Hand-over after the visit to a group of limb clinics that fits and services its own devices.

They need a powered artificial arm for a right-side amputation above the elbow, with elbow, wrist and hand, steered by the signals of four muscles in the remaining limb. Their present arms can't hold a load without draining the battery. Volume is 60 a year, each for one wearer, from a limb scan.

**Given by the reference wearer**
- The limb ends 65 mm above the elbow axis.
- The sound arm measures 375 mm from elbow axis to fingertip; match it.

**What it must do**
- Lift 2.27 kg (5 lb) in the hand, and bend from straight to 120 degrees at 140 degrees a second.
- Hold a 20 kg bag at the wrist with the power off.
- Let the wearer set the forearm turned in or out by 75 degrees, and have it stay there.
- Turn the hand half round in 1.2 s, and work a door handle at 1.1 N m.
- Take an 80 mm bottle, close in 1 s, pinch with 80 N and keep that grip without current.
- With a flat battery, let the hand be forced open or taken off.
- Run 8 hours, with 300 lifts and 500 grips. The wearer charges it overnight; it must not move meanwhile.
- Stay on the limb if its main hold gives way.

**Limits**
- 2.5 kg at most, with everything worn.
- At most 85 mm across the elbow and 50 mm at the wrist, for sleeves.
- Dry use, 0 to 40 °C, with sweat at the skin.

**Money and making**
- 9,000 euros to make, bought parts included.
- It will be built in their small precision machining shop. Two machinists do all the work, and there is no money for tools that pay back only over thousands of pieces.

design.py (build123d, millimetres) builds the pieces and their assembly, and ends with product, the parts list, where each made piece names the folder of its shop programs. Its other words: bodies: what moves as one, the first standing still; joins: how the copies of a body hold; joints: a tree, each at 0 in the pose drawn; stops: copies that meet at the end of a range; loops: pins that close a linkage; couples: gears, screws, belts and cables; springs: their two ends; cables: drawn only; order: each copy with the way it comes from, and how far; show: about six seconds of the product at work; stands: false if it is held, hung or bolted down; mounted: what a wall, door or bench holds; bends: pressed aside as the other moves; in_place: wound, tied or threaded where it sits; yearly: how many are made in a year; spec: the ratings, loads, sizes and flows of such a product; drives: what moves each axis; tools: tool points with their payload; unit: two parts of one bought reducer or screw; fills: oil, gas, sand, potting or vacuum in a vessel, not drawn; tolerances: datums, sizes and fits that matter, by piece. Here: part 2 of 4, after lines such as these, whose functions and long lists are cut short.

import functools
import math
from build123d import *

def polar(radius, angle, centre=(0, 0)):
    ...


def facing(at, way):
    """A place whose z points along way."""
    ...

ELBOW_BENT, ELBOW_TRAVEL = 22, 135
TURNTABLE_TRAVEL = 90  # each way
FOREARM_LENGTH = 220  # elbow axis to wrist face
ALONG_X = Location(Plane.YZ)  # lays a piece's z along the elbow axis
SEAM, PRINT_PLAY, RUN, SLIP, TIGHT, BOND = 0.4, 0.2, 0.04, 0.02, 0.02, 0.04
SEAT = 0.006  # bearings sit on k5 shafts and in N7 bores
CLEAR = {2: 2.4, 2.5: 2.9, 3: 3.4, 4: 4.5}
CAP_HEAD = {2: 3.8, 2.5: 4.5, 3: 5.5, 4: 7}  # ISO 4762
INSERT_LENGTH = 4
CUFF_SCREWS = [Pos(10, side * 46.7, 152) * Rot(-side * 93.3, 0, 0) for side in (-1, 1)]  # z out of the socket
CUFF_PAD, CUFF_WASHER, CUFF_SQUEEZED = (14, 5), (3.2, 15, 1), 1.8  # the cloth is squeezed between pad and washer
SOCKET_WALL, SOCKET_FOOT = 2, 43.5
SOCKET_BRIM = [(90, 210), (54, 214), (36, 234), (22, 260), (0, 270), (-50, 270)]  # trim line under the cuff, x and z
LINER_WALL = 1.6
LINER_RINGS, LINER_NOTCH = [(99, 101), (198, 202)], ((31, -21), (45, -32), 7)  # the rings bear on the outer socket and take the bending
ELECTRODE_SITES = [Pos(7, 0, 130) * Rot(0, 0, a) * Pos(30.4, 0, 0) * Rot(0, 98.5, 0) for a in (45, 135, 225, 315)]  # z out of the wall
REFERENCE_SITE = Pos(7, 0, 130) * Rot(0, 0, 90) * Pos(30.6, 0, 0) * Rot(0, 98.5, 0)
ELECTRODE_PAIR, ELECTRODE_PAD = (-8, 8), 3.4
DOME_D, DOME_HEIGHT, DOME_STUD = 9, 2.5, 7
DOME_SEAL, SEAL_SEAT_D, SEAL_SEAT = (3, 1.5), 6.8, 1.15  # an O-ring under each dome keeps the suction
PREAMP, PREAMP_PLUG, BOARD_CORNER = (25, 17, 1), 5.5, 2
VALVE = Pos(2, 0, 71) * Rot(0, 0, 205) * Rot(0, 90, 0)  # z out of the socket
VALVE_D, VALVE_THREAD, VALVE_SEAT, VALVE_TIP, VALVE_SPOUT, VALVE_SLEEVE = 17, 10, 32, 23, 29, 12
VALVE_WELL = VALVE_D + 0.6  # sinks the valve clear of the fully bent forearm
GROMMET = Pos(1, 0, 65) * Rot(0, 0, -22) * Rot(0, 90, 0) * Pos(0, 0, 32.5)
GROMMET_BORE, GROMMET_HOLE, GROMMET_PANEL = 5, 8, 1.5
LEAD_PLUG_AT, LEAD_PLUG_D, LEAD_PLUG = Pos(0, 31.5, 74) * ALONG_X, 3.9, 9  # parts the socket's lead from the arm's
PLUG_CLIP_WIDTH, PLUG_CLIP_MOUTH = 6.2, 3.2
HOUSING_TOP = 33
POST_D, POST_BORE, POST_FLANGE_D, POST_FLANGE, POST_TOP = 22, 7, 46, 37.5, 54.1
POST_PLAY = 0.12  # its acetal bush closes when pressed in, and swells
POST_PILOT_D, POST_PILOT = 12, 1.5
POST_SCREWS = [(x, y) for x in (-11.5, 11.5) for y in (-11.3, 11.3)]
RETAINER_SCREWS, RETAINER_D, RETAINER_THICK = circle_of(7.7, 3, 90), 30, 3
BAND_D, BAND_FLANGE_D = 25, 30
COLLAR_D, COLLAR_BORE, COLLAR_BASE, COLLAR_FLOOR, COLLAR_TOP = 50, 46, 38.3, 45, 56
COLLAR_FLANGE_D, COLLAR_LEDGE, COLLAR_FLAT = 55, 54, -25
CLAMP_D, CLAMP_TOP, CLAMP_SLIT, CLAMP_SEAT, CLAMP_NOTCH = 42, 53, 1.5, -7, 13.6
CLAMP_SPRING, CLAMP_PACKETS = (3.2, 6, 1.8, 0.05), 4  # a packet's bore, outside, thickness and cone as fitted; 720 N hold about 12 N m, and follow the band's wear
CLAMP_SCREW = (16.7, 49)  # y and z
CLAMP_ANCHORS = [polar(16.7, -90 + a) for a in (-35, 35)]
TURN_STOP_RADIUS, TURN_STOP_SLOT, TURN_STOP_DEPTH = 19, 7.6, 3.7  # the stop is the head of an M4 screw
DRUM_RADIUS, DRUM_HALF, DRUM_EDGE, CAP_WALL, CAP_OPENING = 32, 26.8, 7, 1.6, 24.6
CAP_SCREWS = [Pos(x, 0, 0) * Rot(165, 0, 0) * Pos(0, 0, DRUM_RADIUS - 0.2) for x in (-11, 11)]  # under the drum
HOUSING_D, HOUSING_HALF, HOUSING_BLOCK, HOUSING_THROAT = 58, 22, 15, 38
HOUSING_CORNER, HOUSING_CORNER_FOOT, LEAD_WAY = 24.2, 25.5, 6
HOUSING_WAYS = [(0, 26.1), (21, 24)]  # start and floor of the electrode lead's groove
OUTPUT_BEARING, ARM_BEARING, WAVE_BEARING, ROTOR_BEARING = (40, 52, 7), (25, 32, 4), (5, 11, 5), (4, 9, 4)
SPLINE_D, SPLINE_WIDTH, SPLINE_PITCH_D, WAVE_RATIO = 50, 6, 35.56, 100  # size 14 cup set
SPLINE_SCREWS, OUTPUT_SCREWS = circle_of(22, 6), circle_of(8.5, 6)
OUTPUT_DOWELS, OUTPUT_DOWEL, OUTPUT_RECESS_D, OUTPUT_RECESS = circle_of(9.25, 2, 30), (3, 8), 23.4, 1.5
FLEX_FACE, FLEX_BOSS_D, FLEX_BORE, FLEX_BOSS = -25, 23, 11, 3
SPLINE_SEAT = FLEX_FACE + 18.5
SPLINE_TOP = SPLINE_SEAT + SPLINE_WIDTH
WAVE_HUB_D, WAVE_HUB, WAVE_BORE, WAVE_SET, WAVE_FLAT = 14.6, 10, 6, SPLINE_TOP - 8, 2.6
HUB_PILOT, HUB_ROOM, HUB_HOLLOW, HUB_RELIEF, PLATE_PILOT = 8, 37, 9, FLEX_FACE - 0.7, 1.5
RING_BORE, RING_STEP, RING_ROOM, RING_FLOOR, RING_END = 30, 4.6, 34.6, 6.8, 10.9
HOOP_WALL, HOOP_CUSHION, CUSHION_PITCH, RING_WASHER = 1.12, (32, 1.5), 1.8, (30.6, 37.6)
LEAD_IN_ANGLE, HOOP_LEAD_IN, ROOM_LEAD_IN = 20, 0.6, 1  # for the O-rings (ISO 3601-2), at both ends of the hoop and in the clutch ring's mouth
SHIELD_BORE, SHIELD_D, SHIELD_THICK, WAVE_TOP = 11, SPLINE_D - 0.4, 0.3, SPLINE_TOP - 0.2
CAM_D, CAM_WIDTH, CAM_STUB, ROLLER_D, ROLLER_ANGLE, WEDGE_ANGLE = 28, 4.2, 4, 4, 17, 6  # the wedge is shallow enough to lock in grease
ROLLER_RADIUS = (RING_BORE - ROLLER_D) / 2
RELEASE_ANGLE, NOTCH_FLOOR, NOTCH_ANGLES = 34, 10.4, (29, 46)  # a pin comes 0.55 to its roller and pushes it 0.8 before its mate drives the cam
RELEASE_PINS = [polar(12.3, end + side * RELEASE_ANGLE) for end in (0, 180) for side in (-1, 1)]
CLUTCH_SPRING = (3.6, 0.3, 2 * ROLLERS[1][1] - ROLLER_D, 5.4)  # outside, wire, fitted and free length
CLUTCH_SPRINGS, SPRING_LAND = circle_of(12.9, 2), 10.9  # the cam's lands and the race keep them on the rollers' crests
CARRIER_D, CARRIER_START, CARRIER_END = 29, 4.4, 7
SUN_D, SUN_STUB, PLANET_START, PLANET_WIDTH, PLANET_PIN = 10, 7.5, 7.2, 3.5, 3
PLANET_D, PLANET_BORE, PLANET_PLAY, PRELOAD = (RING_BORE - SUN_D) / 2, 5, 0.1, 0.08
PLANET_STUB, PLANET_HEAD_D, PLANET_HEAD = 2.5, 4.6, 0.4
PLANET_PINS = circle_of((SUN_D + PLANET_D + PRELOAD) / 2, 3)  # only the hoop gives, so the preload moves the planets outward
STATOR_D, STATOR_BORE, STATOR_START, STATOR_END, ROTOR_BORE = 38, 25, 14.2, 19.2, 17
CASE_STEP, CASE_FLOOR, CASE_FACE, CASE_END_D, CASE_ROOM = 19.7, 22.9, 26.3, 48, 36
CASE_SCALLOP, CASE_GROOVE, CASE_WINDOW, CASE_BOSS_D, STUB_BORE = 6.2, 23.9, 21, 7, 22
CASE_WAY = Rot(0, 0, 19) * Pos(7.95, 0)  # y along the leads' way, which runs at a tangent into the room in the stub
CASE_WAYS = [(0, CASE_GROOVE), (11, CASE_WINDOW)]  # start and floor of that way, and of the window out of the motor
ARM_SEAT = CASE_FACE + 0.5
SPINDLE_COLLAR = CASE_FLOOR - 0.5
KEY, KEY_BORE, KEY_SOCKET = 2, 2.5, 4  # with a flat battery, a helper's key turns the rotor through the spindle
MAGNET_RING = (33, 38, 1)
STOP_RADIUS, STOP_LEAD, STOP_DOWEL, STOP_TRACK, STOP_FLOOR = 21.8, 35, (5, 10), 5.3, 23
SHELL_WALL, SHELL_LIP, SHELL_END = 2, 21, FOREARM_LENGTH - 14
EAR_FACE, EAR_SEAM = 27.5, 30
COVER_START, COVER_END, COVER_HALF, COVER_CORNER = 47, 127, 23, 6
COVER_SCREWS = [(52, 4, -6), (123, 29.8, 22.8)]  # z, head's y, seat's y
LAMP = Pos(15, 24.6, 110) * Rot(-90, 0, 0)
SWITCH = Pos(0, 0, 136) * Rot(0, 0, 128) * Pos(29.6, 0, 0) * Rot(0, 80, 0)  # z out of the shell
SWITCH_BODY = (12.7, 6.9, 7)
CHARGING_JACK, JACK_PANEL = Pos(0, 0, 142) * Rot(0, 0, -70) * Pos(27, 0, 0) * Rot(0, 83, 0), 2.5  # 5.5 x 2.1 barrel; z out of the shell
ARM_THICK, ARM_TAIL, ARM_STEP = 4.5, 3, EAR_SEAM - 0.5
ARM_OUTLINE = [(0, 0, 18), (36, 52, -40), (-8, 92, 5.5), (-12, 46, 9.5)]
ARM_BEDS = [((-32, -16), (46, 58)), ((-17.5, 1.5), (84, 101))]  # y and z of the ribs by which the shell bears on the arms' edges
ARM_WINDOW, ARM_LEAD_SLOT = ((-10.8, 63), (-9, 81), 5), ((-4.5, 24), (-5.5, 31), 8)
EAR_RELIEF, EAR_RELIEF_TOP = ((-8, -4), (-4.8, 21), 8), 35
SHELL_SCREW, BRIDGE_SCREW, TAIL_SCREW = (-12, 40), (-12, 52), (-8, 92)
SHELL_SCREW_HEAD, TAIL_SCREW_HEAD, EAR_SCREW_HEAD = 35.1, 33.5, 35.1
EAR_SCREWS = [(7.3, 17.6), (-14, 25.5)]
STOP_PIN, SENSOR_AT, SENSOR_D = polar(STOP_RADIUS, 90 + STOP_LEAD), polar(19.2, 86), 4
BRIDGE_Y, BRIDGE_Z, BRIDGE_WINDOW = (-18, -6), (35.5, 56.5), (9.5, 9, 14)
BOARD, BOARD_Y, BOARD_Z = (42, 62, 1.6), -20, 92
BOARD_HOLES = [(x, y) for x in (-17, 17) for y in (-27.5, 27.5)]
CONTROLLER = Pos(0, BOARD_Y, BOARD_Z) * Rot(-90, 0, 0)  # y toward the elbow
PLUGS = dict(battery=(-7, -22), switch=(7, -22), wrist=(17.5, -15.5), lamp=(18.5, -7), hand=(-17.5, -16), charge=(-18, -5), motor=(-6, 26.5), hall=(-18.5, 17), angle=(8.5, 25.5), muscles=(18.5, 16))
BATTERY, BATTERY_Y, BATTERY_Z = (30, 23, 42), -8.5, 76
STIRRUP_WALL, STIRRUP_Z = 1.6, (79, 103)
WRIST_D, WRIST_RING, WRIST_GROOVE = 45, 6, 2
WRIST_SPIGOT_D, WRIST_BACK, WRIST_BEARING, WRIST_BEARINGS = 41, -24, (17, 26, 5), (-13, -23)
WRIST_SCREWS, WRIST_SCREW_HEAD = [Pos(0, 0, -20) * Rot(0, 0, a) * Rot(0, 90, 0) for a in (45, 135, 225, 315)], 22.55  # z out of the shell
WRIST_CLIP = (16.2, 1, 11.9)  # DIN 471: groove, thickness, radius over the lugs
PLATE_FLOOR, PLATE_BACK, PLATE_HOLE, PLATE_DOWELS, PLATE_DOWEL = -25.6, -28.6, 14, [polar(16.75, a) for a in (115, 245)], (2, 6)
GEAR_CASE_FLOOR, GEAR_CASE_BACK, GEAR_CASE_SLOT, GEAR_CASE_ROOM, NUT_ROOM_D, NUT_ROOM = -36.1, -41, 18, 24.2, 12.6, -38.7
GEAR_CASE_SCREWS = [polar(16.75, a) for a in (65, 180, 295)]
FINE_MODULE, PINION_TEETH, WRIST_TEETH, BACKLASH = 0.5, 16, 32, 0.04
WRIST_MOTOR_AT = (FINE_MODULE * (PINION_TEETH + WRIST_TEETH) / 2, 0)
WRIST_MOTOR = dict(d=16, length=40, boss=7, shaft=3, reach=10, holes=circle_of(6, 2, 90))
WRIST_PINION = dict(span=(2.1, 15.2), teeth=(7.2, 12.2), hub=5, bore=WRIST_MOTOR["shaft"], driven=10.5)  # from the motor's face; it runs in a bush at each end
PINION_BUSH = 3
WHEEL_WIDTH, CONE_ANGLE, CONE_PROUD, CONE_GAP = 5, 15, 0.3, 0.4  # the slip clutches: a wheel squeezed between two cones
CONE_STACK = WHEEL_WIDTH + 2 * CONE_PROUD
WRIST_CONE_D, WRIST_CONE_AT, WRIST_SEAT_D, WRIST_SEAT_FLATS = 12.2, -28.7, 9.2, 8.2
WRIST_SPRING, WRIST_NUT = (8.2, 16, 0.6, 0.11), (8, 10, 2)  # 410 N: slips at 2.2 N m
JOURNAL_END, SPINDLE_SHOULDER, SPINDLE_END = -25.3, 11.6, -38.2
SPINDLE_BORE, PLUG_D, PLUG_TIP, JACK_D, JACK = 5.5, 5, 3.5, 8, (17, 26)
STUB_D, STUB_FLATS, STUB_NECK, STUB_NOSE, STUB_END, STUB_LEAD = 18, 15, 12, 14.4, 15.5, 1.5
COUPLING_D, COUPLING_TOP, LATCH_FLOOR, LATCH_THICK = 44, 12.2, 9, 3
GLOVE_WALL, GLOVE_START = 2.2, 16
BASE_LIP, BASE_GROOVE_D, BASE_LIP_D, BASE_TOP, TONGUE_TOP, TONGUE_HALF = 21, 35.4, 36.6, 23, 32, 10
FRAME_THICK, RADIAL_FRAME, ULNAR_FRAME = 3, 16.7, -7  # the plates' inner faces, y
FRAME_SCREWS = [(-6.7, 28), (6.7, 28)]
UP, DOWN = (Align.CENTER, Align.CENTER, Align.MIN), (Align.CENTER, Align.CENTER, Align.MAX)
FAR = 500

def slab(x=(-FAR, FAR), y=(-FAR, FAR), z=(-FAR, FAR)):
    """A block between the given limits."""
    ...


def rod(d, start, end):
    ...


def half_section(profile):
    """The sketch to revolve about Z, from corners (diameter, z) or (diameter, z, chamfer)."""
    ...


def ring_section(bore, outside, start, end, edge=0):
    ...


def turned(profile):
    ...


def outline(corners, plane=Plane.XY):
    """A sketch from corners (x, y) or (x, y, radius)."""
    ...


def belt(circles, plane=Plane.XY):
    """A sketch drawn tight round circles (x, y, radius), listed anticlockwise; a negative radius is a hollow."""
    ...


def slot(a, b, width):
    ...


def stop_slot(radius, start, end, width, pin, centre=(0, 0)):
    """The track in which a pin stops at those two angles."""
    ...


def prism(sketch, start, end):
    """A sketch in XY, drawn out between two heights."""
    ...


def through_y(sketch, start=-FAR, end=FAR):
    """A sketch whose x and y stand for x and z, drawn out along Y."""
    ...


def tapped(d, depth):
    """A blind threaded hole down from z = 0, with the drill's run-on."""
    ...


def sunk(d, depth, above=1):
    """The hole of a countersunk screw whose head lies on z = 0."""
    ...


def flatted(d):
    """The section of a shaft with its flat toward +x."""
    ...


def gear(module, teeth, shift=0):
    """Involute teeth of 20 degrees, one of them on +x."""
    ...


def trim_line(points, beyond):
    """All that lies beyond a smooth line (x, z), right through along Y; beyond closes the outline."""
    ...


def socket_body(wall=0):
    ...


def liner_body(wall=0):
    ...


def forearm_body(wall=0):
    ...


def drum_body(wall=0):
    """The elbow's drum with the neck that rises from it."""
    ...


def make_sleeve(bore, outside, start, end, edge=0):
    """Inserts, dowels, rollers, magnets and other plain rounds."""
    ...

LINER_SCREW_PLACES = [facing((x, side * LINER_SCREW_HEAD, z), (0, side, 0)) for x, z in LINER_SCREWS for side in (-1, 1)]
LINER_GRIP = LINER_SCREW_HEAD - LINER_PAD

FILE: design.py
def brim():
    return trim_line(SOCKET_BRIM, [(SOCKET_BRIM[-1][0], FAR), (120, FAR), (120, SOCKET_BRIM[0][1])])


def make_outer_socket():
    with BuildPart() as socket:
        add(socket_body())
        add(socket_body(SOCKET_WALL), mode=Mode.SUBTRACT)
        add(brim(), mode=Mode.SUBTRACT)
        revolve(half_section([(COLLAR_D + PRINT_PLAY, SOCKET_FOOT, 0.5), (55.5, SOCKET_FOOT), (60, COLLAR_LEDGE), (COLLAR_D + PRINT_PLAY, COLLAR_LEDGE)]), Axis.Z)
        fittings = [slab(x=(-FAR, COLLAR_FLAT - PRINT_PLAY / 2), z=(COLLAR_LEDGE - 1, COLLAR_TOP)),  # keys the collar
                    LEAD_PLUG_AT * slab((-1.4, 10), (-PLUG_CLIP_WIDTH / 2, PLUG_CLIP_WIDTH / 2), (-LEAD_PLUG / 2, LEAD_PLUG / 2)),
                    VALVE * rod(VALVE_WELL + 2 * SOCKET_WALL, (0, 0, VALVE_SEAT - SOCKET_WALL), (0, 0, 60))]
        add([fitting & socket_body(SOCKET_WALL / 2) for fitting in fittings])
        with Locations(LEAD_PLUG_AT):
            Cylinder(LEAD_PLUG_D / 2 + RUN, 2 * LEAD_PLUG, mode=Mode.SUBTRACT)
            Box(4.6, PLUG_CLIP_MOUTH, 2 * LEAD_PLUG, mode=Mode.SUBTRACT)
        with Locations(*CUFF_SCREWS):
            add(rod(CUFF_PAD[0], (0, 0, -CUFF_PAD[1]), (0, 0, 0)))
            add(rod(4, (0, 0, -INSERT_LENGTH - 0.3), (0, 0, 1)), mode=Mode.SUBTRACT)
        add(rod(3.5, (0, *CLAMP_SCREW), (-FAR, *CLAMP_SCREW)), mode=Mode.SUBTRACT)  # for the friction screw's key
        with Locations(VALVE):
            add(rod(VALVE_WELL, (0, 0, VALVE_SEAT), (0, 0, 60)), mode=Mode.SUBTRACT)
            Cylinder(VALVE_THREAD / 2 + 0.3, 60, align=UP, mode=Mode.SUBTRACT)
        with Locations(GROMMET):
            Cylinder(7.5, GROMMET_PANEL, align=UP)
            add([rod(12, (0, 0, -4), (0, 0, 0)), rod(12, (0, 0, GROMMET_PANEL), (0, 0, 9)), rod(GROMMET_HOLE, (0, 0, -1), (0, 0, 3))], mode=Mode.SUBTRACT)
        with Locations(*LINER_SCREW_PLACES):
            add(rod(11, (0, 0, -LINER_GRIP), (0, 0, 0)))
            add(sunk(3, 4, 4), mode=Mode.SUBTRACT)
    return socket.part


def make_inner_socket():
    with BuildPart() as liner:
        add(liner_body())
        add([(socket_body(SOCKET_WALL + PRINT_PLAY) & slab(z=span)).cut(prism(slot(*LINER_NOTCH), 0, LINER_RINGS[0][1])) for span in LINER_RINGS])
        with Locations(VALVE):
            add(rod(VALVE_SLEEVE + 3.4, (0, 0, 12), (0, 0, VALVE_SPOUT)))
        with Locations(*LINER_SCREW_PLACES):
            add(rod(10, (0, 0, -LINER_GRIP), (0, 0, -LINER_GRIP - 6)))
        add(liner_body(LINER_WALL), mode=Mode.SUBTRACT)
        add(brim(), mode=Mode.SUBTRACT)
        with Locations(VALVE):
            add([rod(VALVE_SLEEVE + PRINT_PLAY, (0, 0, VALVE_TIP - 1), (0, 0, 60)), rod(4, (0, 0, 5), (0, 0, VALVE_TIP))], mode=Mode.SUBTRACT)
        with Locations(*LINER_SCREW_PLACES):
            add(rod(4, (0, 0, -LINER_GRIP - INSERT_LENGTH - 0.3), (0, 0, 0)), mode=Mode.SUBTRACT)
        with Locations(REFERENCE_SITE, *(site * Pos(x, 0, 0) for site in ELECTRODE_SITES for x in ELECTRODE_PAIR)):
            Cylinder(DOME_D / 2, ELECTRODE_PAD, align=UP)
            Cylinder(1.6, 12, mode=Mode.SUBTRACT)
            Cylinder(SEAL_SEAT_D / 2, 2 * SEAL_SEAT, mode=Mode.SUBTRACT)
    return liner.part


DOME_RADIUS = (DOME_D**2 / 4 + (DOME_HEIGHT - 0.5) ** 2) / (2 * (DOME_HEIGHT - 0.5))


def make_electrode():
    with BuildPart() as dome:
        with BuildSketch(Plane.XZ):
            with BuildLine():
                Polyline((0, -DOME_HEIGHT), (0, DOME_STUD), (1.1, DOME_STUD), (1.5, DOME_STUD - 0.4), (1.5, 0), (DOME_D / 2, 0), (DOME_D / 2, -0.5))
                RadiusArc((DOME_D / 2, -0.5), (0, -DOME_HEIGHT), DOME_RADIUS)
            make_face()
        revolve(axis=Axis.Z)
    return dome.part


def circuit_board(size, *patterns):
    with BuildPart() as board:
        with BuildSketch():
            RectangleRounded(size[0], size[1], BOARD_CORNER)
            for d, places in patterns:
                with Locations(*places):
                    Circle(d / 2, mode=Mode.SUBTRACT)
        extrude(amount=size[2])
    return board.part


def make_preamplifier():
    return circuit_board(PREAMP, (3.2, [(x, 0) for x in ELECTRODE_PAIR]))


def make_controller():
    pegs = [(x, y - 4.32) for x, y in (PLUGS["battery"], PLUGS["switch"])]  # of the Micro-Fit 3.0 headers
    return circuit_board(BOARD, (2.2, BOARD_HOLES), (3, pegs))


# ---------------------------------------------------------------- turntable
POST_PROFILE = [(POST_BORE, HOUSING_TOP - POST_PILOT, 0.5), (POST_PILOT_D - RUN, HOUSING_TOP - POST_PILOT, 0.3), (POST_PILOT_D - RUN, HOUSING_TOP), (POST_FLANGE_D, HOUSING_TOP, 0.3), (POST_FLANGE_D, POST_FLANGE, 0.3),
                (POST_D - POST_PLAY, POST_FLANGE), (POST_D - POST_PLAY, POST_TOP, 0.5), (POST_BORE, POST_TOP, 0.5)]
COLLAR_PROFILE = [(BAND_D, COLLAR_BASE, 0.5), (COLLAR_D, COLLAR_BASE, 0.5), (COLLAR_D, COLLAR_LEDGE), (COLLAR_FLANGE_D, COLLAR_LEDGE, 0.3), (COLLAR_FLANGE_D, COLLAR_TOP, 0.5),
                  (COLLAR_BORE, COLLAR_TOP, 0.3), (COLLAR_BORE, COLLAR_FLOOR), (BAND_D, COLLAR_FLOOR)]
BUSH_PROFILE = [(POST_D, POST_FLANGE, 0.5), (BAND_FLANGE_D, POST_FLANGE), (BAND_FLANGE_D, COLLAR_BASE), (BAND_D + 2 * TIGHT, COLLAR_BASE), (BAND_D + 2 * TIGHT, COLLAR_FLOOR - 0.2, 0.3), (POST_D, COLLAR_FLOOR - 0.2)]
BAND_PROFILE = [(POST_D - POST_PLAY - TIGHT, COLLAR_FLOOR + 0.2, 0.4), (BAND_D, COLLAR_FLOOR + 0.2, 0.3), (BAND_D, CLAMP_TOP), (BAND_FLANGE_D, CLAMP_TOP), (BAND_FLANGE_D, POST_TOP - 0.1), (POST_D - POST_PLAY - TIGHT, POST_TOP - 0.1)]  # as squeezed
CLAMP_PROFILE = [(BAND_D, COLLAR_FLOOR), (CLAMP_D, COLLAR_FLOOR, 0.3), (CLAMP_D, CLAMP_TOP, 0.3), (BAND_D, CLAMP_TOP, 0.5)]
RETAINER_PROFILE = [(POST_BORE + 0.2, POST_TOP), (RETAINER_D, POST_TOP, 0.3), (RETAINER_D, POST_TOP + RETAINER_THICK, 0.3), (POST_BORE + 0.2, POST_TOP + RETAINER_THICK)]

LEAD_BUSH_PROFILE = [(4.6, HOUSING_TOP - POST_PILOT, 0.3), (POST_BORE - PRINT_PLAY, HOUSING_TOP - POST_PILOT, 0.2), (POST_BORE - PRINT_PLAY, POST_TOP + RETAINER_THICK), (8.4, POST_TOP + RETAINER_THICK),
                     (8.4, POST_TOP + RETAINER_THICK + 1, 0.3), (4.6, POST_TOP + RETAINER_THICK + 1, 0.6)]


def make_turntable_post():
    with BuildPart() as post:
        revolve(half_section(POST_PROFILE), Axis.Z)
        with Locations(*[(x, y, POST_FLANGE) for x, y in POST_SCREWS]):
            add(sunk(4, 6, 0.01), mode=Mode.SUBTRACT)
        with Locations(*[(x, y, POST_TOP) for x, y in RETAINER_SCREWS]):
            add(tapped(3, 8), mode=Mode.SUBTRACT)
        with Locations((0, TURN_STOP_RADIUS)):
            Cylinder(2, FAR, mode=Mode.SUBTRACT)
    return post.part


def turn_stop_slot():
    return stop_slot(TURN_STOP_RADIUS, 90 - TURNTABLE_TRAVEL, 90 + TURNTABLE_TRAVEL, TURN_STOP_SLOT, CAP_HEAD[4])


def make_socket_collar():
    """Its flange hangs the arm on the socket's ledge."""
    with BuildPart() as collar:
        revolve(half_section(COLLAR_PROFILE), Axis.Z)
        add(slab(x=(-FAR, COLLAR_FLAT), z=(COLLAR_LEDGE, FAR)), mode=Mode.SUBTRACT)
        extrude(Pos(0, 0, COLLAR_BASE) * turn_stop_slot(), TURN_STOP_DEPTH, dir=(0, 0, 1), mode=Mode.SUBTRACT)
        with Locations(*[facing((x, y, COLLAR_BASE), (0, 0, -1)) for x, y in CLAMP_ANCHORS]):
            add(sunk(3, 8), mode=Mode.SUBTRACT)
        add(rod(CLAMP_SPRING[1] + 1, (0, *CLAMP_SCREW), (-FAR, *CLAMP_SCREW)), mode=Mode.SUBTRACT)  # the friction springs and their screw go in here
    return collar.part


def make_lead_bush():
    return turned(LEAD_BUSH_PROFILE)


def make_turntable_bush():
    return turned(BUSH_PROFILE)


def make_friction_band():
    with BuildPart() as band:
        revolve(half_section(BAND_PROFILE), Axis.Z)
        add(slab((-CLAMP_SLIT / 2, CLAMP_SLIT / 2), (0, FAR)), mode=Mode.SUBTRACT)
    return band.part


def make_clamp_ring():
    with BuildPart() as ring:
        revolve(half_section(CLAMP_PROFILE), Axis.Z)
        add(slab((-CLAMP_SLIT / 2, CLAMP_SLIT / 2), (0, FAR)), mode=Mode.SUBTRACT)
        add([slab((-FAR, CLAMP_SEAT), (CLAMP_NOTCH, FAR)), rod(CLEAR[3], (CLAMP_SEAT, *CLAMP_SCREW), (0, *CLAMP_SCREW))], mode=Mode.SUBTRACT)
        add(facing((0, *CLAMP_SCREW), (-1, 0, 0)) * tapped(3, 9), mode=Mode.SUBTRACT)
        with Locations(*CLAMP_ANCHORS):
            Cylinder(1.5, FAR, mode=Mode.SUBTRACT)
    return ring.part


def make_retainer():
    with BuildPart() as disc:
        revolve(half_section(RETAINER_PROFILE), Axis.Z)
        with Locations(*[(x, y, POST_TOP + RETAINER_THICK) for x, y in RETAINER_SCREWS]):
            add(sunk(3, 4), mode=Mode.SUBTRACT)
    return disc.part


# ---------------------------------------------------------------- elbow
OUTPUT_SEAT = -HOUSING_HALF + OUTPUT_BEARING[2]
ARM_FACE = EAR_FACE + ARM_THICK
OUTPUT_FLOOR, WAVE_SEAT = OUTPUT_RECESS - ARM_FACE, FLEX_FACE + FLEX_BOSS + PLATE_PILOT
CLAMP_PLATE = (FLEX_FACE + FLEX_BOSS, WAVE_SEAT + WAVE_BEARING[2])
ARM_SHOULDER = ARM_SEAT + ARM_BEARING[2]
ROTOR_SEAT = SPINDLE_COLLAR - 2 * ROTOR_BEARING[2]
HOUSING_BORES = [(OUTPUT_BEARING[1] - 3 * SEAT, -HOUSING_HALF, OUTPUT_SEAT), (OUTPUT_BEARING[1] - 3.5, OUTPUT_SEAT, OUTPUT_SEAT + 1), (HOUSING_THROAT, OUTPUT_SEAT + 1, SPLINE_SEAT), (SPLINE_D, SPLINE_SEAT, HOUSING_HALF)]
HOUSING_LID = Location(Plane((0, HOUSING_TOP, 0), (0, 0, 1), (0, 1, 0)))  # x and y as on the turntable
HOUSING_CAP_SCREWS = [ALONG_X.inverse() * Rot(0, 0, turn) * place * Pos(0, 0, HOUSING_D / 2 - DRUM_RADIUS + 0.2) for turn in (0, 180) for place in CAP_SCREWS]
HUB_PROFILE = [(0, OUTPUT_FLOOR), (HUB_PILOT - SLIP, OUTPUT_FLOOR, 0.4), (HUB_PILOT - SLIP, -EAR_FACE), (43.5, -EAR_FACE, 0.4), (43.5, -HOUSING_HALF), (OUTPUT_BEARING[0] + 2 * SEAT, -HOUSING_HALF), (OUTPUT_BEARING[0] + 2 * SEAT, OUTPUT_SEAT, 0.4),
               (HUB_ROOM, OUTPUT_SEAT), (HUB_ROOM, HUB_RELIEF), (FLEX_BOSS_D, HUB_RELIEF), (FLEX_BOSS_D, FLEX_FACE), (FLEX_BORE - SLIP, FLEX_FACE), (FLEX_BORE - SLIP, WAVE_SEAT), (HUB_HOLLOW, WAVE_SEAT), (HUB_HOLLOW, FLEX_FACE), (0, FLEX_FACE)]
CLAMP_PLATE_PROFILE = [(WAVE_BEARING[1] - SEAT, CLAMP_PLATE[0], 0.3), (FLEX_BOSS_D, CLAMP_PLATE[0], 0.3), (FLEX_BOSS_D, CLAMP_PLATE[1], 0.3), (WAVE_BEARING[1] - SEAT, CLAMP_PLATE[1], 0.3)]
WAVE_SHAFT_PROFILE = [(0, WAVE_SEAT), (WAVE_BEARING[0] - SLIP, WAVE_SEAT, 0.4), (WAVE_BEARING[0] - SLIP, CLAMP_PLATE[1]), (WAVE_BORE - SLIP, CLAMP_PLATE[1]), (WAVE_BORE - SLIP, WAVE_TOP), (SHIELD_BORE - 1, WAVE_TOP), (SHIELD_BORE - 1, 0), (CAM_D, 0),
                      (CAM_D, CAM_WIDTH), (CAM_STUB - RUN, CAM_WIDTH), (CAM_STUB - RUN, CARRIER_END, 0.3), (0, CARRIER_END)]
LEAD_IN_TAPER = 2 * math.tan(math.radians(LEAD_IN_ANGLE))
HOOP_D, HOOP_START = RING_BORE + 2 * HOOP_WALL, RING_FLOOR + 0.1
HOOP_NOSE, ROOM_MOUTH = HOOP_D - HOOP_LEAD_IN * LEAD_IN_TAPER, RING_ROOM + ROOM_LEAD_IN * LEAD_IN_TAPER
CLUTCH_RING_PROFILE = [(RING_BORE, SPLINE_TOP + SHIELD_THICK, 0.2), (SPLINE_D - SLIP, SPLINE_TOP + SHIELD_THICK, 0.4), (SPLINE_D - SLIP, RING_STEP, 0.3), (STATOR_D - SLIP, RING_STEP), (STATOR_D - SLIP, RING_END + 0.1, 0.3),
                       (ROOM_MOUTH, RING_END + 0.1), (RING_ROOM, RING_END + 0.1 - ROOM_LEAD_IN), (RING_ROOM, RING_FLOOR), (RING_BORE, RING_FLOOR, 0.4)]
HOOP_PROFILE = [(RING_BORE, HOOP_START, 0.2), (HOOP_NOSE, HOOP_START), (HOOP_D, HOOP_START + HOOP_LEAD_IN), (HOOP_D, RING_END - HOOP_LEAD_IN), (HOOP_NOSE, RING_END), (RING_BORE, RING_END, 0.2)]
CARRIER_PROFILE = [(CAM_STUB, CARRIER_START), (CARRIER_D, CARRIER_START), (CARRIER_D, CARRIER_END, 0.2), (CAM_STUB, CARRIER_END)]
PLANET_PROFILE = [(PLANET_BORE, 0), (PLANET_D + PRELOAD, 0, 0.3), (PLANET_D + PRELOAD, PLANET_WIDTH, 0.3), (PLANET_BORE, PLANET_WIDTH)]
PLANET_NECK = PLANET_WIDTH - PLANET_HEAD
PLANET_BUSH_PROFILE = [(PLANET_PIN + PLANET_PLAY, 0), (PLANET_BORE + TIGHT, 0, 0.2), (PLANET_BORE + TIGHT, PLANET_NECK - 0.1), (PLANET_PIN + PLANET_PLAY, PLANET_NECK - 0.1)]
PLANET_PIN_PROFILE = [(0, CARRIER_START + 0.1), (PLANET_STUB, CARRIER_START + 0.1, 0.2), (PLANET_STUB, CARRIER_END), (PLANET_PIN, CARRIER_END), (PLANET_PIN, PLANET_START + PLANET_NECK),
                      (PLANET_HEAD_D, PLANET_START + PLANET_NECK), (PLANET_HEAD_D, PLANET_START + PLANET_WIDTH), (0, PLANET_START + PLANET_WIDTH)]
SUN_PROFILE = [(0, PLANET_START), (SUN_D - 0.5, PLANET_START), (SUN_D, PLANET_START + 0.8), (SUN_D, RING_END), (SUN_STUB + TIGHT, RING_END), (SUN_STUB + TIGHT, ROTOR_SEAT - 0.4, 0.3), (0, ROTOR_SEAT - 0.4)]
ROTOR_SHAFT_PROFILE = [(SUN_STUB, RING_END), (ROTOR_BORE + 2, RING_END, 0.3), (ROTOR_BORE + 2, STATOR_START), (ROTOR_BORE - BOND, STATOR_START), (ROTOR_BORE - BOND, SPINDLE_COLLAR, 0.4),
                       (ROTOR_BEARING[1] - SEAT, SPINDLE_COLLAR, 0.3), (ROTOR_BEARING[1] - SEAT, ROTOR_SEAT), (SUN_STUB, ROTOR_SEAT)]
ROTOR_SPINDLE_PROFILE = [(KEY_BORE, ROTOR_SEAT), (ROTOR_BEARING[0] - SLIP, ROTOR_SEAT, 0.3), (ROTOR_BEARING[0] - SLIP, SPINDLE_COLLAR), (5.5, SPINDLE_COLLAR), (5.5, CASE_FLOOR), (ROTOR_BEARING[0] + TIGHT, CASE_FLOOR), (ROTOR_BEARING[0] + TIGHT, EAR_FACE - 0.3, 0.3), (KEY_BORE, EAR_FACE - 0.3)]
CASE_PROFILE = [(STATOR_D, RING_STEP, 0.3), (SPLINE_D - RUN, RING_STEP, 0.5), (SPLINE_D - RUN, CASE_STEP), (CASE_END_D, CASE_STEP), (CASE_END_D, CASE_FACE), (MAGNET_RING[0] - BOND, CASE_FACE), (MAGNET_RING[0] - BOND, ARM_SEAT - 0.2),
                (ARM_BEARING[0] + 1.8, ARM_SEAT - 0.2), (ARM_BEARING[0] + 1.8, ARM_SEAT), (ARM_BEARING[0] - SLIP, ARM_SEAT), (ARM_BEARING[0] - SLIP, ARM_SHOULDER, 0.3), (STUB_BORE, ARM_SHOULDER, 0.4), (STUB_BORE, EAR_FACE),
                (ROTOR_BEARING[0], EAR_FACE), (ROTOR_BEARING[0], CASE_FLOOR), (CASE_ROOM, CASE_FLOOR), (CASE_ROOM, STATOR_END), (STATOR_D, STATOR_END)]


def housing_plan():
    with BuildSketch() as plan:
        Circle(HOUSING_D / 2)
        Rectangle(2 * HOUSING_BLOCK, HOUSING_TOP, align=(Align.CENTER, Align.MIN))
        fillet([v for v in plan.vertices() if 20 < v.Y < HOUSING_TOP - 1], 8)
    return plan.sketch


def make_elbow_housing():
    """z is the elbow axis, y points up to the turntable."""
    with BuildPart() as housing:
        extrude(housing_plan(), HOUSING_HALF, both=True)
        for d, start, end in HOUSING_BORES:
            add(rod(d, (0, 0, start), (0, 0, end)), mode=Mode.SUBTRACT)
        chamfer([e for e in housing.edges().filter_by(GeomType.CIRCLE) if abs(abs(e.arc_center.Z) - HOUSING_HALF) < 0.01 and e.is_closed], 0.5)
        with Locations(*SPLINE_SCREWS):
            add(rod(3, (0, 0, OUTPUT_SEAT), (0, 0, SPLINE_SEAT)), mode=Mode.SUBTRACT)
        with Locations(HOUSING_LID):
            add(make_sleeve(2 * HOUSING_CORNER, 100, HOUSING_CORNER_FOOT - HOUSING_TOP, 0), mode=Mode.SUBTRACT)  # clears the caps' neck
            Cylinder(POST_PILOT_D / 2, POST_PILOT + 0.3, align=DOWN, mode=Mode.SUBTRACT)
            add([prism(slot((start, 0), (HOUSING_D, 0), LEAD_WAY), floor - HOUSING_TOP, 0) for start, floor in HOUSING_WAYS], mode=Mode.SUBTRACT)
            with Locations(*POST_SCREWS[:2]):
                add(tapped(4, 8.6), mode=Mode.SUBTRACT)
            with Locations(*POST_SCREWS[2:]):
                Cylinder(2, 15, align=DOWN, mode=Mode.SUBTRACT)
        with Locations(*HOUSING_CAP_SCREWS):
            add(Pos(0, 0, 0.2) * tapped(2, 5), mode=Mode.SUBTRACT)
    return housing.part


def make_elbow_cap():
    with BuildPart() as cap:
        add(drum_body())
        add(drum_body(CAP_WALL), mode=Mode.SUBTRACT)
        with Locations(*CAP_SCREWS):
            add(rod(7.5, (0, 0, HOUSING_D / 2 - DRUM_RADIUS + 0.2), (0, 0, -0.5)))
            add(sunk(2, 4), mode=Mode.SUBTRACT)
        add(rod(2 * CAP_OPENING, (-FAR, 0, 0), (FAR, 0, 0)), mode=Mode.SUBTRACT)
        add(slab(y=(-0.1, FAR)), mode=Mode.SUBTRACT)
    return cap.part


def make_output_hub():
    with BuildPart() as hub:
        revolve(half_section(HUB_PROFILE), Axis.Z)
        for d, places in ((CLEAR[3], OUTPUT_SCREWS), (OUTPUT_DOWEL[0] - TIGHT, OUTPUT_DOWELS)):
            with Locations(*places):
                Cylinder(d / 2, FAR, mode=Mode.SUBTRACT)
    return hub.part

def make_clamp_plate():
    with BuildPart() as plate:
        revolve(half_section(CLAMP_PLATE_PROFILE), Axis.Z)
        with Locations(*OUTPUT_SCREWS):
            Cylinder(1.5, FAR, mode=Mode.SUBTRACT)
    return plate.part


CAM_FLAT = ROLLER_RADIUS * math.cos(math.radians(WEDGE_ANGLE)) - ROLLER_D / 2
CAM_TILT = ROLLER_ANGLE - WEDGE_ANGLE


def cam_bay(stock=0):
    """Two ramps for a pair of rollers, a land between them for the spring, and a notch at each end for the carrier's pins."""
    ramp = lambda angle: polar((CAM_FLAT + stock) / math.cos(math.radians(angle - CAM_TILT)), angle)
    normal = polar(1, CAM_TILT)
    land = (SPRING_LAND, (CAM_FLAT + stock - SPRING_LAND * normal[0]) / normal[1])
    half = [land, ramp(22), *((*polar(NOTCH_FLOOR, angle), 1.1) for angle in NOTCH_ANGLES), polar(CAM_D, NOTCH_ANGLES[1])]
    return outline([*((p[0], -p[1], *p[2:]) for p in half[::-1]), *half])


def make_wave_shaft():
    """Drives the wave generator; its cam wedges the rollers when the load turns it. Clutch and planets are packed with traction grease."""
    with BuildPart() as shaft:
        revolve(half_section(WAVE_SHAFT_PROFILE), Axis.Z)
        with PolarLocations(0, 2):
            add(prism(cam_bay(), -0.2, CAM_WIDTH), mode=Mode.SUBTRACT)
        for turn in (0, 90):
            add(Rot(0, 0, turn) * slab(x=(WAVE_FLAT, 5), y=(-5, 5), z=(WAVE_SET - 2, WAVE_SET + 2)), mode=Mode.SUBTRACT)
    return shaft.part


def make_spring(outside, wire, fitted, free):
    return make_sleeve(outside - 2 * wire, outside, 0, fitted)


def make_clutch_spring():
    return make_spring(*CLUTCH_SPRING)


def make_clutch_ring():
    """The rollers' race; the case screws hold it, and it centres the motor."""
    with BuildPart() as ring:
        revolve(half_section(CLUTCH_RING_PROFILE), Axis.Z)
        with Locations(*SPLINE_SCREWS):
            Cylinder(CLEAR[3] / 2, FAR, mode=Mode.SUBTRACT)
    return ring.part


def make_drive_ring():
    """A free hoop, which springs each planet onto the sun with 120 N, evenly over its width; two O-rings let it flex and keep it from turning."""
    return turned(HOOP_PROFILE)  # the lead-ins' edges are tumbled round; the O-rings go on with a film of traction grease


def make_ring_washer():
    return make_sleeve(*RING_WASHER, RING_END + 0.1, RING_END + 0.1 + SHIELD_THICK)


def make_planet_carrier():
    with BuildPart() as carrier:
        revolve(half_section(CARRIER_PROFILE), Axis.Z)
        with Locations(*PLANET_PINS, *RELEASE_PINS):
            Cylinder((PLANET_STUB - TIGHT) / 2, FAR, mode=Mode.SUBTRACT)
    return carrier.part


def make_planet():
    return turned(PLANET_PROFILE)


def make_planet_bush():
    return turned(PLANET_BUSH_PROFILE)


def make_planet_pin():
    """Its head keeps the planet off the rotor."""
    return turned(PLANET_PIN_PROFILE)


def make_sun():
    with BuildPart() as sun:
        revolve(half_section(SUN_PROFILE), Axis.Z)
        with BuildSketch(Plane.XY.offset(ROTOR_SEAT - 0.4)):
            RegularPolygon(KEY / 2 + SLIP, 6, major_radius=False)
        extrude(amount=-KEY_SOCKET, mode=Mode.SUBTRACT)
    return sun.part


def make_grease_shield():
    """Keeps the strain wave gear's grease off the rollers."""
    with BuildPart() as shield:
        revolve(ring_section(SHIELD_BORE, SHIELD_D, SPLINE_TOP, SPLINE_TOP + SHIELD_THICK), Axis.Z)
        with Locations(*SPLINE_SCREWS):
            Cylinder(CLEAR[3] / 2, FAR, mode=Mode.SUBTRACT)
    return shield.part


def make_rotor_shaft():
    return turned(ROTOR_SHAFT_PROFILE)


def make_rotor_spindle():
    return turned(ROTOR_SPINDLE_PROFILE)


def stop_track():
    return stop_slot(STOP_RADIUS, 270 + STOP_LEAD - ELBOW_TRAVEL, 270 + STOP_LEAD, STOP_TRACK, STOP_DOWEL[0])


def case_way(start):
    return CASE_WAY * slot((0, start), (0, SPLINE_D / 2), LEAD_WAY)


def make_motor_case():
    with BuildPart() as case:
        revolve(half_section(CASE_PROFILE), Axis.Z)
        with Locations(*SPLINE_SCREWS):
            Cylinder(CLEAR[3] / 2, FAR, mode=Mode.SUBTRACT)
            add(rod(CASE_SCALLOP, (0, 0, CASE_STEP), (0, 0, FAR)), mode=Mode.SUBTRACT)
        add(prism(stop_track(), STOP_FLOOR, CASE_FACE), mode=Mode.SUBTRACT)
        revolve(ring_section(CASE_BOSS_D, STUB_BORE, CASE_GROOVE, EAR_FACE), Axis.Z, mode=Mode.SUBTRACT)
        for start, floor in CASE_WAYS:
            add(prism(case_way(start), floor, FAR), mode=Mode.SUBTRACT)
    return case.part


# ---------------------------------------------------------------- forearm
def side_arm(side):
    """x and y are the forearm's y and z; side is -1 for the outer arm."""
    with BuildPart() as arm:
        add(prism(belt(ARM_OUTLINE), side * EAR_FACE, side * ARM_FACE))
        add(slab(y=(ARM_STEP, FAR), z=(side * (EAR_FACE + ARM_TAIL), side * FAR)), mode=Mode.SUBTRACT)
        with Locations(facing((*BRIDGE_SCREW, side * (EAR_FACE + ARM_TAIL)), (0, 0, side))):
            add(sunk(3, 4), mode=Mode.SUBTRACT)
        for d, places in ((CLEAR[3], [SHELL_SCREW]), (3, [TAIL_SCREW]), (2, EAR_SCREWS)):
            with Locations(*places):
                Cylinder(d / 2, FAR, mode=Mode.SUBTRACT)
    return arm.part


def make_outer_arm():
    """It alone takes the elbow's torque, so its tail is solid."""
    with BuildPart() as arm:
        add(side_arm(-1))
        add(rod(OUTPUT_RECESS_D, (0, 0, -ARM_FACE), (0, 0, OUTPUT_FLOOR)), mode=Mode.SUBTRACT)
        for d, places in ((HUB_PILOT, [(0, 0)]), (CLEAR[3], OUTPUT_SCREWS), (OUTPUT_DOWEL[0] + SLIP, OUTPUT_DOWELS)):
            with Locations(*places):
                Cylinder(d / 2, FAR, mode=Mode.SUBTRACT)
    return arm.part


def make_inner_arm():
    seat, land, lip = ARM_BEARING[1] - 2 * SEAT, ARM_BEARING[1] - 1.6, ARM_SHOULDER + 0.3
    with BuildPart() as arm:
        add(side_arm(1))
        revolve(half_section([(0, EAR_FACE), (seat + 0.6, EAR_FACE), (seat, EAR_FACE + 0.3), (seat, ARM_SHOULDER), (land, ARM_SHOULDER), (land, lip), (STUB_BORE, lip), (STUB_BORE, ARM_FACE - 0.4),
                              (STUB_BORE + 0.8, ARM_FACE), (0, ARM_FACE)]), Axis.Z, mode=Mode.SUBTRACT)
        add([prism(slot(*window), 0, FAR) for window in (ARM_WINDOW, ARM_LEAD_SLOT)], mode=Mode.SUBTRACT)
        for d, place in ((STOP_DOWEL[0] - TIGHT, STOP_PIN), (SENSOR_D, SENSOR_AT)):
            with Locations(place):
                Cylinder(d / 2, FAR, mode=Mode.SUBTRACT)
    return arm.part


BRIDGE_HOLES = [facing((side * EAR_FACE, y, z), (side, 0, 0)) for side in (-1, 1) for y, z in (SHELL_SCREW, BRIDGE_SCREW)]


def bridge_windows():
    with BuildSketch(Plane.XZ) as windows:
        with Locations(*[(side * BRIDGE_WINDOW[0], sum(BRIDGE_Z) / 2) for side in (-1, 1)]):
            RectangleRounded(*BRIDGE_WINDOW[1:], 3.5)
    return windows.sketch


def make_bridge():
    with BuildPart() as bridge:
        add(slab((-EAR_FACE, EAR_FACE), BRIDGE_Y, BRIDGE_Z))
        extrude(bridge_windows(), FAR, mode=Mode.SUBTRACT)
        with Locations(*BRIDGE_HOLES):
            add(tapped(3, 9.5), mode=Mode.SUBTRACT)
        add(rod(2.5, (0, 0, COVER_SCREWS[0][0]), (0, -FAR, COVER_SCREWS[0][0])), mode=Mode.SUBTRACT)
    return bridge.part


def on_side(side, head, at):
    return facing((side * head, *at), (side, 0, 0))


@functools.cache
def forearm_wall():
    return forearm_body().cut(forearm_body(SHELL_WALL))


def cover_plan(spare=0):
    half, end = COVER_HALF + spare, COVER_END + spare
    return outline([(-half, COVER_START - 20 * spare, 2), (half, COVER_START - 20 * spare, 2), (half, end, COVER_CORNER + spare), (-half, end, COVER_CORNER + spare)])


def make_forearm_shell():
    z, _, seat = COVER_SCREWS[1]
    with BuildPart() as shell:
        add(forearm_wall())
        add(slab(z=(-FAR, SHELL_LIP)), mode=Mode.SUBTRACT)
        for side in (-1, 1):
            add(slab(x=(side * (EAR_FACE - SEAM), side * FAR), z=(0, EAR_SEAM + SEAM)), mode=Mode.SUBTRACT)
        mouth = outline([(-EAR_FACE, 0), (EAR_FACE, 0), (EAR_FACE, COVER_START - 2, 12), (-EAR_FACE, COVER_START - 2, 12)])
        add([through_y(mouth, -12), through_y(cover_plan(SEAM), -12)], mode=Mode.SUBTRACT)
        fittings = [rod(6.5, (x, BOARD_Y, BOARD_Z - y), (x, -40, BOARD_Z - y)) for x, y in BOARD_HOLES]
        fittings += [slab((-4, 4), (seat - 6.5, seat), (z - 3.5, COVER_END + 5)), slab((-4, 4), (seat - 6.5, 40), (COVER_END + SEAM + 0.6, COVER_END + 5))]
        fittings += [slab((-4, 4), (6, seat - 3), (BATTERY_Z + BATTERY[2] + PRINT_PLAY, z - 2.3)), CHARGING_JACK * rod(16, (0, 0, -JACK_PANEL), (0, 0, 4))]  # the battery's stop, the jack's panel
        fittings += [rod(11, (side * (EAR_FACE + ARM_TAIL), *at), (side * 40, *at)) for side in (-1, 1) for at in (SHELL_SCREW, TAIL_SCREW)]
        tail = belt([(y, z, r + PRINT_PLAY / 2) for y, z, r in ARM_OUTLINE[2:]])
        fittings += [slab((side * EAR_FACE, side * 40), *bed).cut(ALONG_X * prism(tail, 0, side * (EAR_FACE + ARM_TAIL))) for side in (-1, 1) for bed in ARM_BEDS]
        add([fitting & forearm_body(SHELL_WALL / 2) for fitting in fittings])
        revolve(half_section([(WRIST_SPIGOT_D + 2.4, SHELL_END - 11), (WRIST_SPIGOT_D + 2.4, SHELL_END - 0.5), (WRIST_SPIGOT_D - 1, SHELL_END - 0.5), (WRIST_SPIGOT_D - 1, SHELL_END - 11)]), Axis.Z)
        add(rod(WRIST_SPIGOT_D + PRINT_PLAY, (0, 0, SHELL_END - 20), (0, 0, FAR)), mode=Mode.SUBTRACT)
        with Locations(*[on_side(side, head, at) for side in (-1, 1) for head, at in ((SHELL_SCREW_HEAD, SHELL_SCREW), (TAIL_SCREW_HEAD, TAIL_SCREW))]):
            add(sunk(3, 6, 2), mode=Mode.SUBTRACT)
        with Locations(*[Pos(0, 0, FOREARM_LENGTH) * place * Pos(0, 0, WRIST_SCREW_HEAD) for place in WRIST_SCREWS]):
            add(sunk(3, 3), mode=Mode.SUBTRACT)
        with Locations(*[CONTROLLER * Pos(x, y, 0) for x, y in BOARD_HOLES]):
            Cylinder(1.5, INSERT_LENGTH + 1, align=DOWN, mode=Mode.SUBTRACT)
        add(rod(3.5, (0, seat, z), (0, seat - 7, z)), mode=Mode.SUBTRACT)
        with Locations(CHARGING_JACK):
            add([rod(11, (0, 0, 0), (0, 0, 5)), rod(8.3, (0, 0, -5), (0, 0, 0))], mode=Mode.SUBTRACT)
        with Locations(SWITCH):
            Box(SWITCH_BODY[0] + 3.6, SWITCH_BODY[1] + 3.6, 3, align=DOWN)
            Box(SWITCH_BODY[0] + 3.4, SWITCH_BODY[1] + 2.9, 3, align=UP, mode=Mode.SUBTRACT)
            Box(SWITCH_BODY[0] + PRINT_PLAY, SWITCH_BODY[1] + PRINT_PLAY, 12, mode=Mode.SUBTRACT)
    return shell.part


def make_inner_ear(key=True):
    with BuildPart() as ear:
        add(forearm_wall())
        add(slab(x=(EAR_FACE, FAR), z=(-FAR, EAR_SEAM)), mode=Mode.INTERSECT)
        add([rod(6.4, (ARM_FACE, *at), (40, *at)) & forearm_body(SHELL_WALL / 2) for at in EAR_SCREWS])
        add(ALONG_X * prism(slot(*EAR_RELIEF), ARM_FACE, EAR_RELIEF_TOP), mode=Mode.SUBTRACT)  # for the leads
        if key:
            add(rod(3.5, (ARM_FACE, 0, 0), (40, 0, 0)), mode=Mode.SUBTRACT)  # for the helper's key
        with Locations(*[on_side(1, EAR_SCREW_HEAD, at) for at in EAR_SCREWS]):
            add(sunk(2, 4, 2), mode=Mode.SUBTRACT)
    return ear.part


def make_outer_ear():
    with BuildPart() as ear:
        add(make_inner_ear(False))
        mirror(about=Plane.YZ, mode=Mode.REPLACE)
    return ear.part


def make_forearm_cover():
    """Scooped to clear the socket at full flexion. The battery slides into its stirrup, and the shell shuts it in."""
    half, low, top, start = BATTERY[0] / 2 + PRINT_PLAY, BATTERY_Y - PRINT_PLAY, BATTERY_Y + BATTERY[1] + PRINT_PLAY, BATTERY_Z - PRINT_PLAY
    with BuildPart() as cover:
        add(forearm_wall())
        add(through_y(cover_plan(), -12), mode=Mode.INTERSECT)
        fittings = [rod(7, (0, seat, z), (0, 40, z)) for z, _, seat in COVER_SCREWS]
        fittings += [slab((-half - STIRRUP_WALL, half + STIRRUP_WALL), (low - STIRRUP_WALL, 40), STIRRUP_Z).cut(slab((-half, half), (low, FAR)))]
        fittings += [slab((-half, half), (top, 40), (z, z + STIRRUP_WALL)) for z in (STIRRUP_Z[0] + 1, STIRRUP_Z[1] - STIRRUP_WALL)]
        fittings += [slab((side * 6, side * 11), (top - 5, 40), (start - STIRRUP_WALL, start)) for side in (-1, 1)]
        add([fitting & forearm_body(SHELL_WALL / 2) for fitting in fittings])
        with Locations(*[facing((0, head, z), (0, 1, 0)) for z, head, _ in COVER_SCREWS]):
            add(sunk(2.5, 12, 4), mode=Mode.SUBTRACT)
        with Locations(LAMP):
            add(rod(6, (0, 0, 1), (0, 0, 2.6)))
            add([rod(3.1, (0, 0, 0), (0, 0, 9)), rod(4.4, (0, 0, -2), (0, 0, 1))], mode=Mode.SUBTRACT)
    return cover.part


# ---------------------------------------------------------------- wrist
WRIST_FRONT = WRIST_BEARINGS[0] + WRIST_BEARING[2]
WRIST_BORE, WRIST_JOURNAL = WRIST_BEARING[1] - 2 * SEAT, WRIST_BEARING[0] + SEAT
WRIST_HOUSING_PROFILE = [(WRIST_BORE, WRIST_BACK, 0.5), (WRIST_SPIGOT_D, WRIST_BACK, 0.5), (WRIST_SPIGOT_D, SHELL_END - FOREARM_LENGTH), (WRIST_D, SHELL_END - FOREARM_LENGTH, 0.3), (WRIST_D, -WRIST_RING - WRIST_GROOVE, 0.8),
                         (WRIST_SPIGOT_D, -WRIST_RING - WRIST_GROOVE), (WRIST_SPIGOT_D, -WRIST_RING - 0.5), (WRIST_BEARING[1] - 2.6, -WRIST_RING - 0.5), (WRIST_BEARING[1] - 2.6, WRIST_FRONT), (WRIST_BORE, WRIST_FRONT)]
SPACER_PROFILE = [(WRIST_BEARING[1] - 2.6, WRIST_BEARINGS[1] + WRIST_BEARING[2]), (WRIST_BEARING[1] - 0.1, WRIST_BEARINGS[1] + WRIST_BEARING[2], 0.3), (WRIST_BEARING[1] - 0.1, WRIST_BEARINGS[0], 0.3), (WRIST_BEARING[1] - 2.6, WRIST_BEARINGS[0])]
CLIP_GROOVE = (WRIST_BEARINGS[1] - WRIST_CLIP[1] - 0.1, WRIST_BEARINGS[1])
WRIST_SEAT_END = WRIST_CONE_AT - CONE_STACK + 0.2
WRIST_SPINDLE_PROFILE = [(SPINDLE_BORE, SPINDLE_END), (WRIST_NUT[0], SPINDLE_END, 0.4), (WRIST_NUT[0], WRIST_SEAT_END), (WRIST_SEAT_D - RUN, WRIST_SEAT_END), (WRIST_SEAT_D - RUN, WRIST_CONE_AT),
                         (SPINDLE_SHOULDER, WRIST_CONE_AT), (SPINDLE_SHOULDER, JOURNAL_END), (WRIST_JOURNAL, JOURNAL_END, 0.3),
                         (WRIST_JOURNAL, CLIP_GROOVE[0]), (WRIST_CLIP[0], CLIP_GROOVE[0]), (WRIST_CLIP[0], CLIP_GROOVE[1]), (WRIST_JOURNAL, CLIP_GROOVE[1]), (WRIST_JOURNAL, WRIST_FRONT), (WRIST_BEARING[0] + 2.6, WRIST_FRONT),
                         (WRIST_BEARING[0] + 2.6, -WRIST_RING), (WRIST_D, -WRIST_RING, 0.8), (WRIST_D, 0, 0.8), (STUB_D - RUN, 0), (STUB_D - RUN, LATCH_FLOOR - 0.1, STUB_LEAD), (STUB_NECK, LATCH_FLOOR - 0.1),
                         (STUB_NECK, LATCH_FLOOR + LATCH_THICK + 0.1), (STUB_NOSE, LATCH_FLOOR + LATCH_THICK + 0.1), (STUB_NOSE, STUB_END - 2.8), (STUB_NOSE - 4, STUB_END), (SPINDLE_BORE, STUB_END)]
BEARING_PLATE_PROFILE = [(PLATE_HOLE, PLATE_BACK), (WRIST_SPIGOT_D - 0.4, PLATE_BACK, 0.3), (WRIST_SPIGOT_D - 0.4, WRIST_BACK), (WRIST_BEARING[1] - RUN, WRIST_BACK), (WRIST_BEARING[1] - RUN, WRIST_BEARINGS[1]),
                         (GEAR_CASE_ROOM, WRIST_BEARINGS[1]), (GEAR_CASE_ROOM, PLATE_FLOOR), (PLATE_HOLE, PLATE_FLOOR)]
GEAR_CASE_PROFILE = [(PLUG_D, GEAR_CASE_BACK), (WRIST_SPIGOT_D - 0.4, GEAR_CASE_BACK, 0.5), (WRIST_SPIGOT_D - 0.4, PLATE_BACK), (GEAR_CASE_ROOM, PLATE_BACK), (GEAR_CASE_ROOM, GEAR_CASE_FLOOR),
                     (NUT_ROOM_D, GEAR_CASE_FLOOR), (NUT_ROOM_D, NUT_ROOM), (PLUG_D, NUT_ROOM)]
PINION_BUSH_PROFILE = [(WRIST_PINION["hub"], 0), (WRIST_MOTOR["boss"] + 1.5 * TIGHT, 0, 0.3), (WRIST_MOTOR["boss"] + 1.5 * TIGHT, PINION_BUSH), (WRIST_PINION["hub"], PINION_BUSH)]
COUPLING_PROFILE = [(STUB_FLATS - 3, 0), (COUPLING_D, 0, 0.5), (COUPLING_D, COUPLING_TOP), (STUB_FLATS - 3, COUPLING_TOP)]
BASE_PROFILE = [(STUB_NOSE + 0.4, COUPLING_TOP), (COUPLING_D, COUPLING_TOP), (COUPLING_D, GLOVE_START, 1), (BASE_GROOVE_D, GLOVE_START), (BASE_GROOVE_D, BASE_LIP), (BASE_LIP_D, BASE_LIP), (BASE_LIP_D, BASE_TOP),
                (BASE_LIP_D, TONGUE_TOP), (JACK_D, TONGUE_TOP), (JACK_D, JACK[0]), (JACK_D - 2, JACK[0]), (JACK_D - 2, STUB_END + 0.3), (STUB_NOSE + 0.4, STUB_END + 0.3)]

WRIST_HOLES = [place * Pos(0, 0, WRIST_SPIGOT_D / 2) for place in WRIST_SCREWS]
TONGUE_HOLES = [facing((x, y, z), (0, out, 0)) for y, out in ((RADIAL_FRAME, 1), (ULNAR_FRAME, -1)) for x, z in FRAME_SCREWS]


def make_wrist_housing():
    with BuildPart() as housing:
        revolve(half_section(WRIST_HOUSING_PROFILE), Axis.Z)
        with Locations(*[facing((x, y, WRIST_BACK), (0, 0, -1)) for x, y in GEAR_CASE_SCREWS]):
            add(tapped(2.5, 9), mode=Mode.SUBTRACT)
        with Locations(*WRIST_HOLES):
            add(tapped(3, 4.6), mode=Mode.SUBTRACT)
    return housing.part


def make_bearing_spacer():
    return turned(SPACER_PROFILE)


def wrist_seat(play=0):
    """The two flats that turn the cones."""
    with BuildSketch() as seat:
        Circle((WRIST_SEAT_D - play) / 2)
        Rectangle(FAR, WRIST_SEAT_FLATS - play, mode=Mode.INTERSECT)
        fillet([v for v in seat.vertices() if abs(v.Y) > 1], 1.6)
    return seat.sketch.face()


def make_wrist_spindle():
    with BuildPart() as spindle:
        revolve(half_section(WRIST_SPINDLE_PROFILE), Axis.Z)
        for side in (-1, 1):
            add(slab(y=(side * (STUB_FLATS - RUN) / 2, side * FAR), z=(0, LATCH_FLOOR)), mode=Mode.SUBTRACT)
        add(slab(z=(WRIST_SEAT_END, WRIST_CONE_AT)).cut(prism(wrist_seat(RUN), -FAR, 0)), mode=Mode.SUBTRACT)
    return spindle.part


def make_bearing_plate():
    """Shuts the bearings in, and carries the pinion's outer end."""
    with BuildPart() as plate:
        revolve(half_section(BEARING_PLATE_PROFILE), Axis.Z)
        for d, places in ((CLEAR[2.5], GEAR_CASE_SCREWS), (PLATE_DOWEL[0] + SLIP, PLATE_DOWELS), (WRIST_MOTOR["boss"], [WRIST_MOTOR_AT])):
            with Locations(*places):
                Cylinder(d / 2, FAR, mode=Mode.SUBTRACT)
    return plate.part


def make_pinion_bush():
    return turned(PINION_BUSH_PROFILE)


def make_gear_case():
    with BuildPart() as case:
        revolve(half_section(GEAR_CASE_PROFILE), Axis.Z)
        add(slab((0, FAR), (-GEAR_CASE_SLOT / 2, GEAR_CASE_SLOT / 2), (GEAR_CASE_FLOOR, 0)), mode=Mode.SUBTRACT)
        for d, places in ((CLEAR[2.5], GEAR_CASE_SCREWS), (PLATE_DOWEL[0] - TIGHT, PLATE_DOWELS)):
            with Locations(*places):
                Cylinder(d / 2, FAR, mode=Mode.SUBTRACT)
        with Locations((*WRIST_MOTOR_AT, GEAR_CASE_FLOOR)):
            Cylinder(WRIST_MOTOR["boss"] / 2, FAR, mode=Mode.SUBTRACT)
            with Locations(*WRIST_MOTOR["holes"]):
                add(sunk(2, 6), mode=Mode.SUBTRACT)
    return case.part


def pinion(span, teeth, hub, bore, driven):
    with BuildPart() as piece:
        add(prism(gear(FINE_MODULE, PINION_TEETH), *teeth))
        add(rod(hub - RUN, (0, 0, span[0]), (0, 0, span[1])))
        extrude(flatted(bore), FAR, mode=Mode.SUBTRACT)
        if driven < span[1]:
            revolve(half_section([(0, driven - 0.3 * bore), (bore + 0.2, driven), (bore + 0.2, FAR), (0, FAR)]), Axis.Z, mode=Mode.SUBTRACT)  # shortens the broach's cut
    return piece.part


def cone_d(big, depth):
    return big - 2 * depth * math.tan(math.radians(CONE_ANGLE))


def cone_profile(big, bore):
    length = (CONE_STACK - CONE_GAP) / 2
    return [(bore, 0), (big, 0), (cone_d(big, length), length), (bore, length)]
